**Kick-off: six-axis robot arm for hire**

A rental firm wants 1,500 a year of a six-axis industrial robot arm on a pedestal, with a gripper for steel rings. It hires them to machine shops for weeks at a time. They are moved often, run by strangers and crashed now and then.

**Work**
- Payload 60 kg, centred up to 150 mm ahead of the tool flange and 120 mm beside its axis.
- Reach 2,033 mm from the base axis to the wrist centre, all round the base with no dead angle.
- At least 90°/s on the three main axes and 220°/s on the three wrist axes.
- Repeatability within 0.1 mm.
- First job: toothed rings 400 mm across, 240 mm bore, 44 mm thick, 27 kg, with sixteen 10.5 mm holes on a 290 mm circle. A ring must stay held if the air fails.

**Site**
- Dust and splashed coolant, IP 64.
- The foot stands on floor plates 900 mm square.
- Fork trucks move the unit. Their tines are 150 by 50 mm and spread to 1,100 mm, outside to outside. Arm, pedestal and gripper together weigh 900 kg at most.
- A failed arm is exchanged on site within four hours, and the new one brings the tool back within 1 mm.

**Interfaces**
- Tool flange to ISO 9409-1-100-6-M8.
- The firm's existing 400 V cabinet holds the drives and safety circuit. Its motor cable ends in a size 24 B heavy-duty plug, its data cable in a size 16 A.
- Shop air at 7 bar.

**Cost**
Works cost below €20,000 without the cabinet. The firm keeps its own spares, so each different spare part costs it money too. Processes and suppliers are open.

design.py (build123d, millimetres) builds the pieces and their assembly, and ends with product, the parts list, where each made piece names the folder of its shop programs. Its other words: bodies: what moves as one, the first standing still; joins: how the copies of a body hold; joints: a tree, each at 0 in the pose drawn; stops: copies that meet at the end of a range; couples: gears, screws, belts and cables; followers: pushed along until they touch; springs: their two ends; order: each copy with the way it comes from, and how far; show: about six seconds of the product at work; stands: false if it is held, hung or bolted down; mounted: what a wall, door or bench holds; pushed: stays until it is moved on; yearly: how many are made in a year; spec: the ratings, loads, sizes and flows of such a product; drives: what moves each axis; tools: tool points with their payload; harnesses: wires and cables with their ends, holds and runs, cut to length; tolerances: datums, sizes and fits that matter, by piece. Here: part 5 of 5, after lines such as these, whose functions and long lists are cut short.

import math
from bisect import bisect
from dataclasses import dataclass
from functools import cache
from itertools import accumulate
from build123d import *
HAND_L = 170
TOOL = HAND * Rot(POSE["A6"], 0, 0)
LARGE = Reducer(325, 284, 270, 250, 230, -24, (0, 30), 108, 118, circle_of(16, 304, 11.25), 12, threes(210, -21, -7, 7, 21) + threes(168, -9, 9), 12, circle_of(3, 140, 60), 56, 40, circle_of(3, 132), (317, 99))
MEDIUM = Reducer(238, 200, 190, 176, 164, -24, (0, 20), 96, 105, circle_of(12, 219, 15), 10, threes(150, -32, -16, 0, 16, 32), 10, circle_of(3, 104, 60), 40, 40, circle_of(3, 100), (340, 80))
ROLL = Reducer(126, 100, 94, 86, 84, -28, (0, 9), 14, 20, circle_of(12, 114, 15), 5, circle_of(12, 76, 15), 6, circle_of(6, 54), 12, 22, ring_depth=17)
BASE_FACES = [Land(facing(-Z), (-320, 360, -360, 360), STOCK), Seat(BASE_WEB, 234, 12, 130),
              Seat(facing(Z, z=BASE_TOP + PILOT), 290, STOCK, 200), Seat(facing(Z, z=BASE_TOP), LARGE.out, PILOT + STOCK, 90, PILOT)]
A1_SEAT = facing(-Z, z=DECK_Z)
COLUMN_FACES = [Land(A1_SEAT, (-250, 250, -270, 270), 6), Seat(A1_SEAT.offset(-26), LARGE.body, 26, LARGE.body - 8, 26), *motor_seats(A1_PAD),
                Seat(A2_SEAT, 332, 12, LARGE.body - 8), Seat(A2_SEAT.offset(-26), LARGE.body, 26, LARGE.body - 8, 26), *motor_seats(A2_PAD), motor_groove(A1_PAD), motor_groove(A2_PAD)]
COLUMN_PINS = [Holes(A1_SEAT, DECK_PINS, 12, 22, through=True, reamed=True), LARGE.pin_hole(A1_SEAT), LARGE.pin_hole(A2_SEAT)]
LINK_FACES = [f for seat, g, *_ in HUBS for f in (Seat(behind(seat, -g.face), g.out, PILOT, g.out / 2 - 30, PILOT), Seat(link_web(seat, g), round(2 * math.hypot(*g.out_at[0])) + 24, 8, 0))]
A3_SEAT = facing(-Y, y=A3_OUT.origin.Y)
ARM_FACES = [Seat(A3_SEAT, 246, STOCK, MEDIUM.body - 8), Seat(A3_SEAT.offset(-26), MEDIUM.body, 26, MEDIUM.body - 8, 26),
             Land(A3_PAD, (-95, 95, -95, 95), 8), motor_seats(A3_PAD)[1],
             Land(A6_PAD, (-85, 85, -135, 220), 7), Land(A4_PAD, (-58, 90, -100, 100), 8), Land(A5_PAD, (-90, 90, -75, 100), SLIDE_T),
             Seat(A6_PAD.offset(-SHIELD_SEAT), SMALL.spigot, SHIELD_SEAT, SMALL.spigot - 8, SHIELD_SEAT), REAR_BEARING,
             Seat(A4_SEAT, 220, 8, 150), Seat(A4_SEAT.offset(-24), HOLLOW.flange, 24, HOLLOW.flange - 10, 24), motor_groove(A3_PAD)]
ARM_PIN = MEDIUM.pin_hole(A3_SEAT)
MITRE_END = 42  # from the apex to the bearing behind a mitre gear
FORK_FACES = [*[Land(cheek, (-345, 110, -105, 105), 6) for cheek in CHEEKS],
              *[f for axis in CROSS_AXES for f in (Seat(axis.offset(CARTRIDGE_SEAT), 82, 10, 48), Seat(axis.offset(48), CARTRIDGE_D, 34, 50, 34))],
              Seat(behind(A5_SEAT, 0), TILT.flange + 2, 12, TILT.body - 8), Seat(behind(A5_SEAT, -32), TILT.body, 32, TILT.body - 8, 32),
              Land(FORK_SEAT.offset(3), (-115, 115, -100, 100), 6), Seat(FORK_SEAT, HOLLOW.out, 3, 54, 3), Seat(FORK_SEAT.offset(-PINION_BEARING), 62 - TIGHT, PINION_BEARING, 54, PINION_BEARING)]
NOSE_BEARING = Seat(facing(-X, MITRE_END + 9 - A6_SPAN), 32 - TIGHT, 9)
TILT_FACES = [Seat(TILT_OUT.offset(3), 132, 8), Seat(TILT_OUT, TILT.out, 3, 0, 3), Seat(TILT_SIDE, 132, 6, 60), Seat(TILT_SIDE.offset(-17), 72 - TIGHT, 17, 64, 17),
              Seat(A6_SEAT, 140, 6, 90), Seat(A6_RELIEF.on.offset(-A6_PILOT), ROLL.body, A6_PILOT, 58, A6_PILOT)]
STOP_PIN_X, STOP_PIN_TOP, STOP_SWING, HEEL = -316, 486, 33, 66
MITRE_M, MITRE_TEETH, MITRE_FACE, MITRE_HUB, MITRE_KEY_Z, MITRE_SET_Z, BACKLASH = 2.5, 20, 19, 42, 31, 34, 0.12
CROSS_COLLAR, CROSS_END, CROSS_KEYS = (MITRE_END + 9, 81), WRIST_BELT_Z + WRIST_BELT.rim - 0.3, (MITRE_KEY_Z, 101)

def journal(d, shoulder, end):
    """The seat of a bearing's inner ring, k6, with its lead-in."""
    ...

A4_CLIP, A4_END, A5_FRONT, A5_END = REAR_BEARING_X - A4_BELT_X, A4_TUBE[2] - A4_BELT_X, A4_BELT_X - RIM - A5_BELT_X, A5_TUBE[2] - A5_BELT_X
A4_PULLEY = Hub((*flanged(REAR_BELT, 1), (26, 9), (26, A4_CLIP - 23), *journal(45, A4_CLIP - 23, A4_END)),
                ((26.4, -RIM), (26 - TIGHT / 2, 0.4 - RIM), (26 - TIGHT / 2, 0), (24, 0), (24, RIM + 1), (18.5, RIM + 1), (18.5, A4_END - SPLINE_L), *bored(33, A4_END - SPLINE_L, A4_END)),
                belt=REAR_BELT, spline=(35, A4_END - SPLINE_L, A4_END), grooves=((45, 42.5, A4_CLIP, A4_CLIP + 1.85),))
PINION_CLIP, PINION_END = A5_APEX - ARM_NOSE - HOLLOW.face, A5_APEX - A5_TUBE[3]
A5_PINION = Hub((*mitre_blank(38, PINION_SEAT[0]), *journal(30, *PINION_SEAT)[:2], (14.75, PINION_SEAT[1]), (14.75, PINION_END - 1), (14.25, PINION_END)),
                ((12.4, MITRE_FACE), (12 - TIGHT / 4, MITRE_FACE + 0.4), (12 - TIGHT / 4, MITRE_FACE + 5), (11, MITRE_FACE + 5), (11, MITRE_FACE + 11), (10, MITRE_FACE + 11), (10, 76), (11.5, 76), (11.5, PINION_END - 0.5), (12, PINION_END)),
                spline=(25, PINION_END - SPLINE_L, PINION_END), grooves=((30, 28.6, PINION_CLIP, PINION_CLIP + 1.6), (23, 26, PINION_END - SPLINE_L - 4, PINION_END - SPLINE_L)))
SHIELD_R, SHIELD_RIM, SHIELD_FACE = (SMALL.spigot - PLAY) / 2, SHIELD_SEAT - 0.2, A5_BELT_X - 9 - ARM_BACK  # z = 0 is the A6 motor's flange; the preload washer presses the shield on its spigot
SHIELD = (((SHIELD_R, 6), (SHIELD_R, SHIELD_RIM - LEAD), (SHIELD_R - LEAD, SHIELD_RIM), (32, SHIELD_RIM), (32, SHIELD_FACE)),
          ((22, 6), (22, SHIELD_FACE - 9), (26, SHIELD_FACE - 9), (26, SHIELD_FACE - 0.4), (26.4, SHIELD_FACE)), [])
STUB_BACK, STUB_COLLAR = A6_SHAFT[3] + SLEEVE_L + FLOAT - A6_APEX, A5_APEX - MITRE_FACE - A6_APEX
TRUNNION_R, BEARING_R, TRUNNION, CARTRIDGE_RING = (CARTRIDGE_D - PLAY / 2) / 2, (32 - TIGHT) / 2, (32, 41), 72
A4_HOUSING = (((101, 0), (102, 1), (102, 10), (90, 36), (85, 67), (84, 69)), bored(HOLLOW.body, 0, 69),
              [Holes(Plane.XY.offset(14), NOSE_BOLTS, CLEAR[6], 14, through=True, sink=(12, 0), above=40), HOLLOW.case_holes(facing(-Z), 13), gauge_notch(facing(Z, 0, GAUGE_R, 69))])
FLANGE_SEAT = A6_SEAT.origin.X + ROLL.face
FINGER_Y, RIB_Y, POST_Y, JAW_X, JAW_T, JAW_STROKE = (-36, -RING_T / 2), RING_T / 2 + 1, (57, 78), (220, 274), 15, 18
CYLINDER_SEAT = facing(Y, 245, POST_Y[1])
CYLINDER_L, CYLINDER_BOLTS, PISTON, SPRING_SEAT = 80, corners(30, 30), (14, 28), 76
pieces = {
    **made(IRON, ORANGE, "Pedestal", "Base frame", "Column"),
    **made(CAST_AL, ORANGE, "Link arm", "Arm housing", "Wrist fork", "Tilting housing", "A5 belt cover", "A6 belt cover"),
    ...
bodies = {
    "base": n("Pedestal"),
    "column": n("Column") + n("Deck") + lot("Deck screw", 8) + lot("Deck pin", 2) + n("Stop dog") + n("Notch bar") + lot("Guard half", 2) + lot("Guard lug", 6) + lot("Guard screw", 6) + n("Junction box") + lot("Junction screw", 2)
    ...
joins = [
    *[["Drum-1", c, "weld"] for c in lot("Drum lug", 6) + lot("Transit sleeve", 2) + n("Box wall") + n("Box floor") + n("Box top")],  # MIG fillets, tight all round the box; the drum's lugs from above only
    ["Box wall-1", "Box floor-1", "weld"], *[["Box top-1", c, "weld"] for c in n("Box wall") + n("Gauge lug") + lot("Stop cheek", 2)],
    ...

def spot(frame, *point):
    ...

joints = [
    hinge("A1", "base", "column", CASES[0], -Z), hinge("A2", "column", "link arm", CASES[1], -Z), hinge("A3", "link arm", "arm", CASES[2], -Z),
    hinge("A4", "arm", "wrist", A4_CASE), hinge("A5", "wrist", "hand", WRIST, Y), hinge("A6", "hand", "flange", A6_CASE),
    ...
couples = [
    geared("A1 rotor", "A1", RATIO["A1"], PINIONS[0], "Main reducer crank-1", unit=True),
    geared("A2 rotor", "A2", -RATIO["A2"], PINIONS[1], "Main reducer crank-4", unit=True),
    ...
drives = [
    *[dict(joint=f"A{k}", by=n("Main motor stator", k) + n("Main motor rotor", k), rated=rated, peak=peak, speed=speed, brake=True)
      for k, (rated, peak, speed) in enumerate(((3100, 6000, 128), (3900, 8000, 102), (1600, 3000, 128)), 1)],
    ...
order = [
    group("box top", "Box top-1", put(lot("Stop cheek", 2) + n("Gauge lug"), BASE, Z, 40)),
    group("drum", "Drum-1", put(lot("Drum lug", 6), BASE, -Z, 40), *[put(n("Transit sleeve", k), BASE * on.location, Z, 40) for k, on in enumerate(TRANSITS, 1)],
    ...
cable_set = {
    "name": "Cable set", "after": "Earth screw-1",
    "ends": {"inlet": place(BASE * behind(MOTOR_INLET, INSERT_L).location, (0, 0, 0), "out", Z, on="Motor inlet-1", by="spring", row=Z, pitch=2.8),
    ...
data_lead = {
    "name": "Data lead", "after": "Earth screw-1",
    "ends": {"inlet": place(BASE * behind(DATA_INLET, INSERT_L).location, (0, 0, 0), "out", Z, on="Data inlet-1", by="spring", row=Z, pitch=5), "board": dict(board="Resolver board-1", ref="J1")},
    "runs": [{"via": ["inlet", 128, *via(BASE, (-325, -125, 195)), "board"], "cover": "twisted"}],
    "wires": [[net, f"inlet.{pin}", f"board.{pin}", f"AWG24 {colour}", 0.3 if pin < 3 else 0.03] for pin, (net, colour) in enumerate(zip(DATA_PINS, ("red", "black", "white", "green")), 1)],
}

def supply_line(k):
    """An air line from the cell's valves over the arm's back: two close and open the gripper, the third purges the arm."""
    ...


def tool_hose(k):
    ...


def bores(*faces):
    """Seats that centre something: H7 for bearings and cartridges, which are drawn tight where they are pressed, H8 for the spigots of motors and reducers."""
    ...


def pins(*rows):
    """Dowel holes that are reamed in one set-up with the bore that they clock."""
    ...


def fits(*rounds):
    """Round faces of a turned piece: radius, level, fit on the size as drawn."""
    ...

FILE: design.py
def journals(d, *levels):
    """js6 on the size as drawn is k6 on the bearing's."""
    return fits(*[(journal(d, 0, 1)[0][0], z, "js6") for z in levels])


tolerances = {name: {"general": "ISO 2768-mK", "features": features} for name, features in {
    "Base frame": bores(*BASE_FACES), "Column": bores(*COLUMN_FACES) + pins(*COLUMN_PINS[1:]), "Link arm": bores(*LINK_FACES), "Arm housing": bores(*ARM_FACES) + pins(ARM_PIN),
    "Wrist fork": bores(*FORK_FACES, NOSE_BEARING), "Tilting housing": bores(*TILT_FACES),
    "Bearing cartridge": journals(55, TRUNNION[0] + 4) + fits((TRUNNION_R, 60, "h6"), *[(BEARING_R, z + 4, "H7") for z in (MITRE_END, CROSS_COLLAR[1])]),
    "Cross shaft": journals(15, MITRE_END + 4, CROSS_COLLAR[1] + 4),
    "A6 pinion shaft": journals(15, MITRE_END + 4) + fits((7.5, STUB_COLLAR - 2, "js6")),
    "Hollow mitre gear": journals(30, PINION_CLIP - 8) + fits((A5_PINION.inside[1][0], MITRE_FACE + 3, "H7")),
    "A4 pulley": journals(45, A4_CLIP - 8) + fits((A4_PULLEY.inside[1][0], -3, "H7")),
    "A5 pulley": journals(40, -12, A5_FRONT + 3),
    "Bearing shield": fits((SHIELD_R, 10, "h7"), (SHIELD[1][2][0], SHIELD_FACE - 3, "H7")),
    "A4 housing": fits((A4_HOUSING[1][1][0], 30, "H8")),
    "Tool flange": fits((ROLL.out / 2, FLANGE_SEAT - 1, "H7"), (31.5, HAND_L - 3, "H7"), (62.5, HAND_L - 4, "h8")),
}.items()}
for name, seat, g in (("Column", A1_SEAT, LARGE), ("Arm housing", A3_SEAT, MEDIUM)):
    tolerances[name]["datums"] = [seat.from_local_coords(p) for p in ((0, g.body / 2 + 3, 0), (0, g.body / 2, -5))]
tolerances["together"] = [["Deck", "Column"], ["Drum lug", "Base frame"]]

product = {
    "name": "Six-axis industrial robot arm, 60 kg",
    "yearly": 1500,
    "pieces": pieces, "bodies": bodies, "joins": joins, "joints": joints, "couples": couples, "drives": drives, "order": order, "harnesses": [cable_set, data_lead, *map(supply_line, range(3)), *map(tool_hose, range(2))],
    "followers": [{"joint": "trailing stop", "between": ["Stop lever-1", "Stop dog-1"], "pushed": True}],  # the lever meets its buffers with A1 at 185.6 degrees
    "springs": [{"copy": "Cylinder spring-1", "from": ["jaw", spot(TOOL, CYLINDER_SEAT.offset(PISTON[1]).origin)], "to": ["flange", spot(TOOL, CYLINDER_SEAT.offset(SPRING_SEAT).origin)]}],
    "stops": [{"joint": "grip", "at": 0, "between": ["Gripper jaw-1", "Work ring-1"]}, {"joint": "grip", "at": JAW_STROKE, "between": ["Cylinder piston-1", "Cylinder barrel-1"]},
              *[{"joint": "trailing stop", "at": side * STOP_SWING, "between": ["Stop wing-1", f"A1 buffer-{k}"]} for k, side in ((1, -1), (2, 1))]],
    "tools": [{"on": "Tool flange-1", "at": spot(TOOL, HAND_L, 0, 0), "payload_kg": 60}],
    "show": [{"move": {"A2": -22, "A3": 12, "A5": 10}, "seconds": 1.2},
             {"move": {"A1": -100, "A2": -30, "A3": -20, "A4": 80, "A5": 90, "A6": -90}, "seconds": 1.6},
             {"move": {"A1": -100, "A2": 14, "A3": -6, "A4": -10, "A5": 82, "A6": 97}, "seconds": 1.4},
             {"move": {"grip": JAW_STROKE}, "seconds": 0.3}, {"move": {"grip": 0}, "seconds": 0.3},
             {"move": {"A1": 0, "A2": -22, "A3": 12, "A4": 0, "A5": 10, "A6": 0}, "seconds": 1.6}, {"move": {"A2": 0, "A3": 0, "A5": 0}, "seconds": 1}],
    "tolerances": tolerances,
    "stands": False, "mounted": ["Pedestal-1"],
    "spec": {"grams": 665000 + 72000 + 3500, "volts": 400, "ip": 64},
}
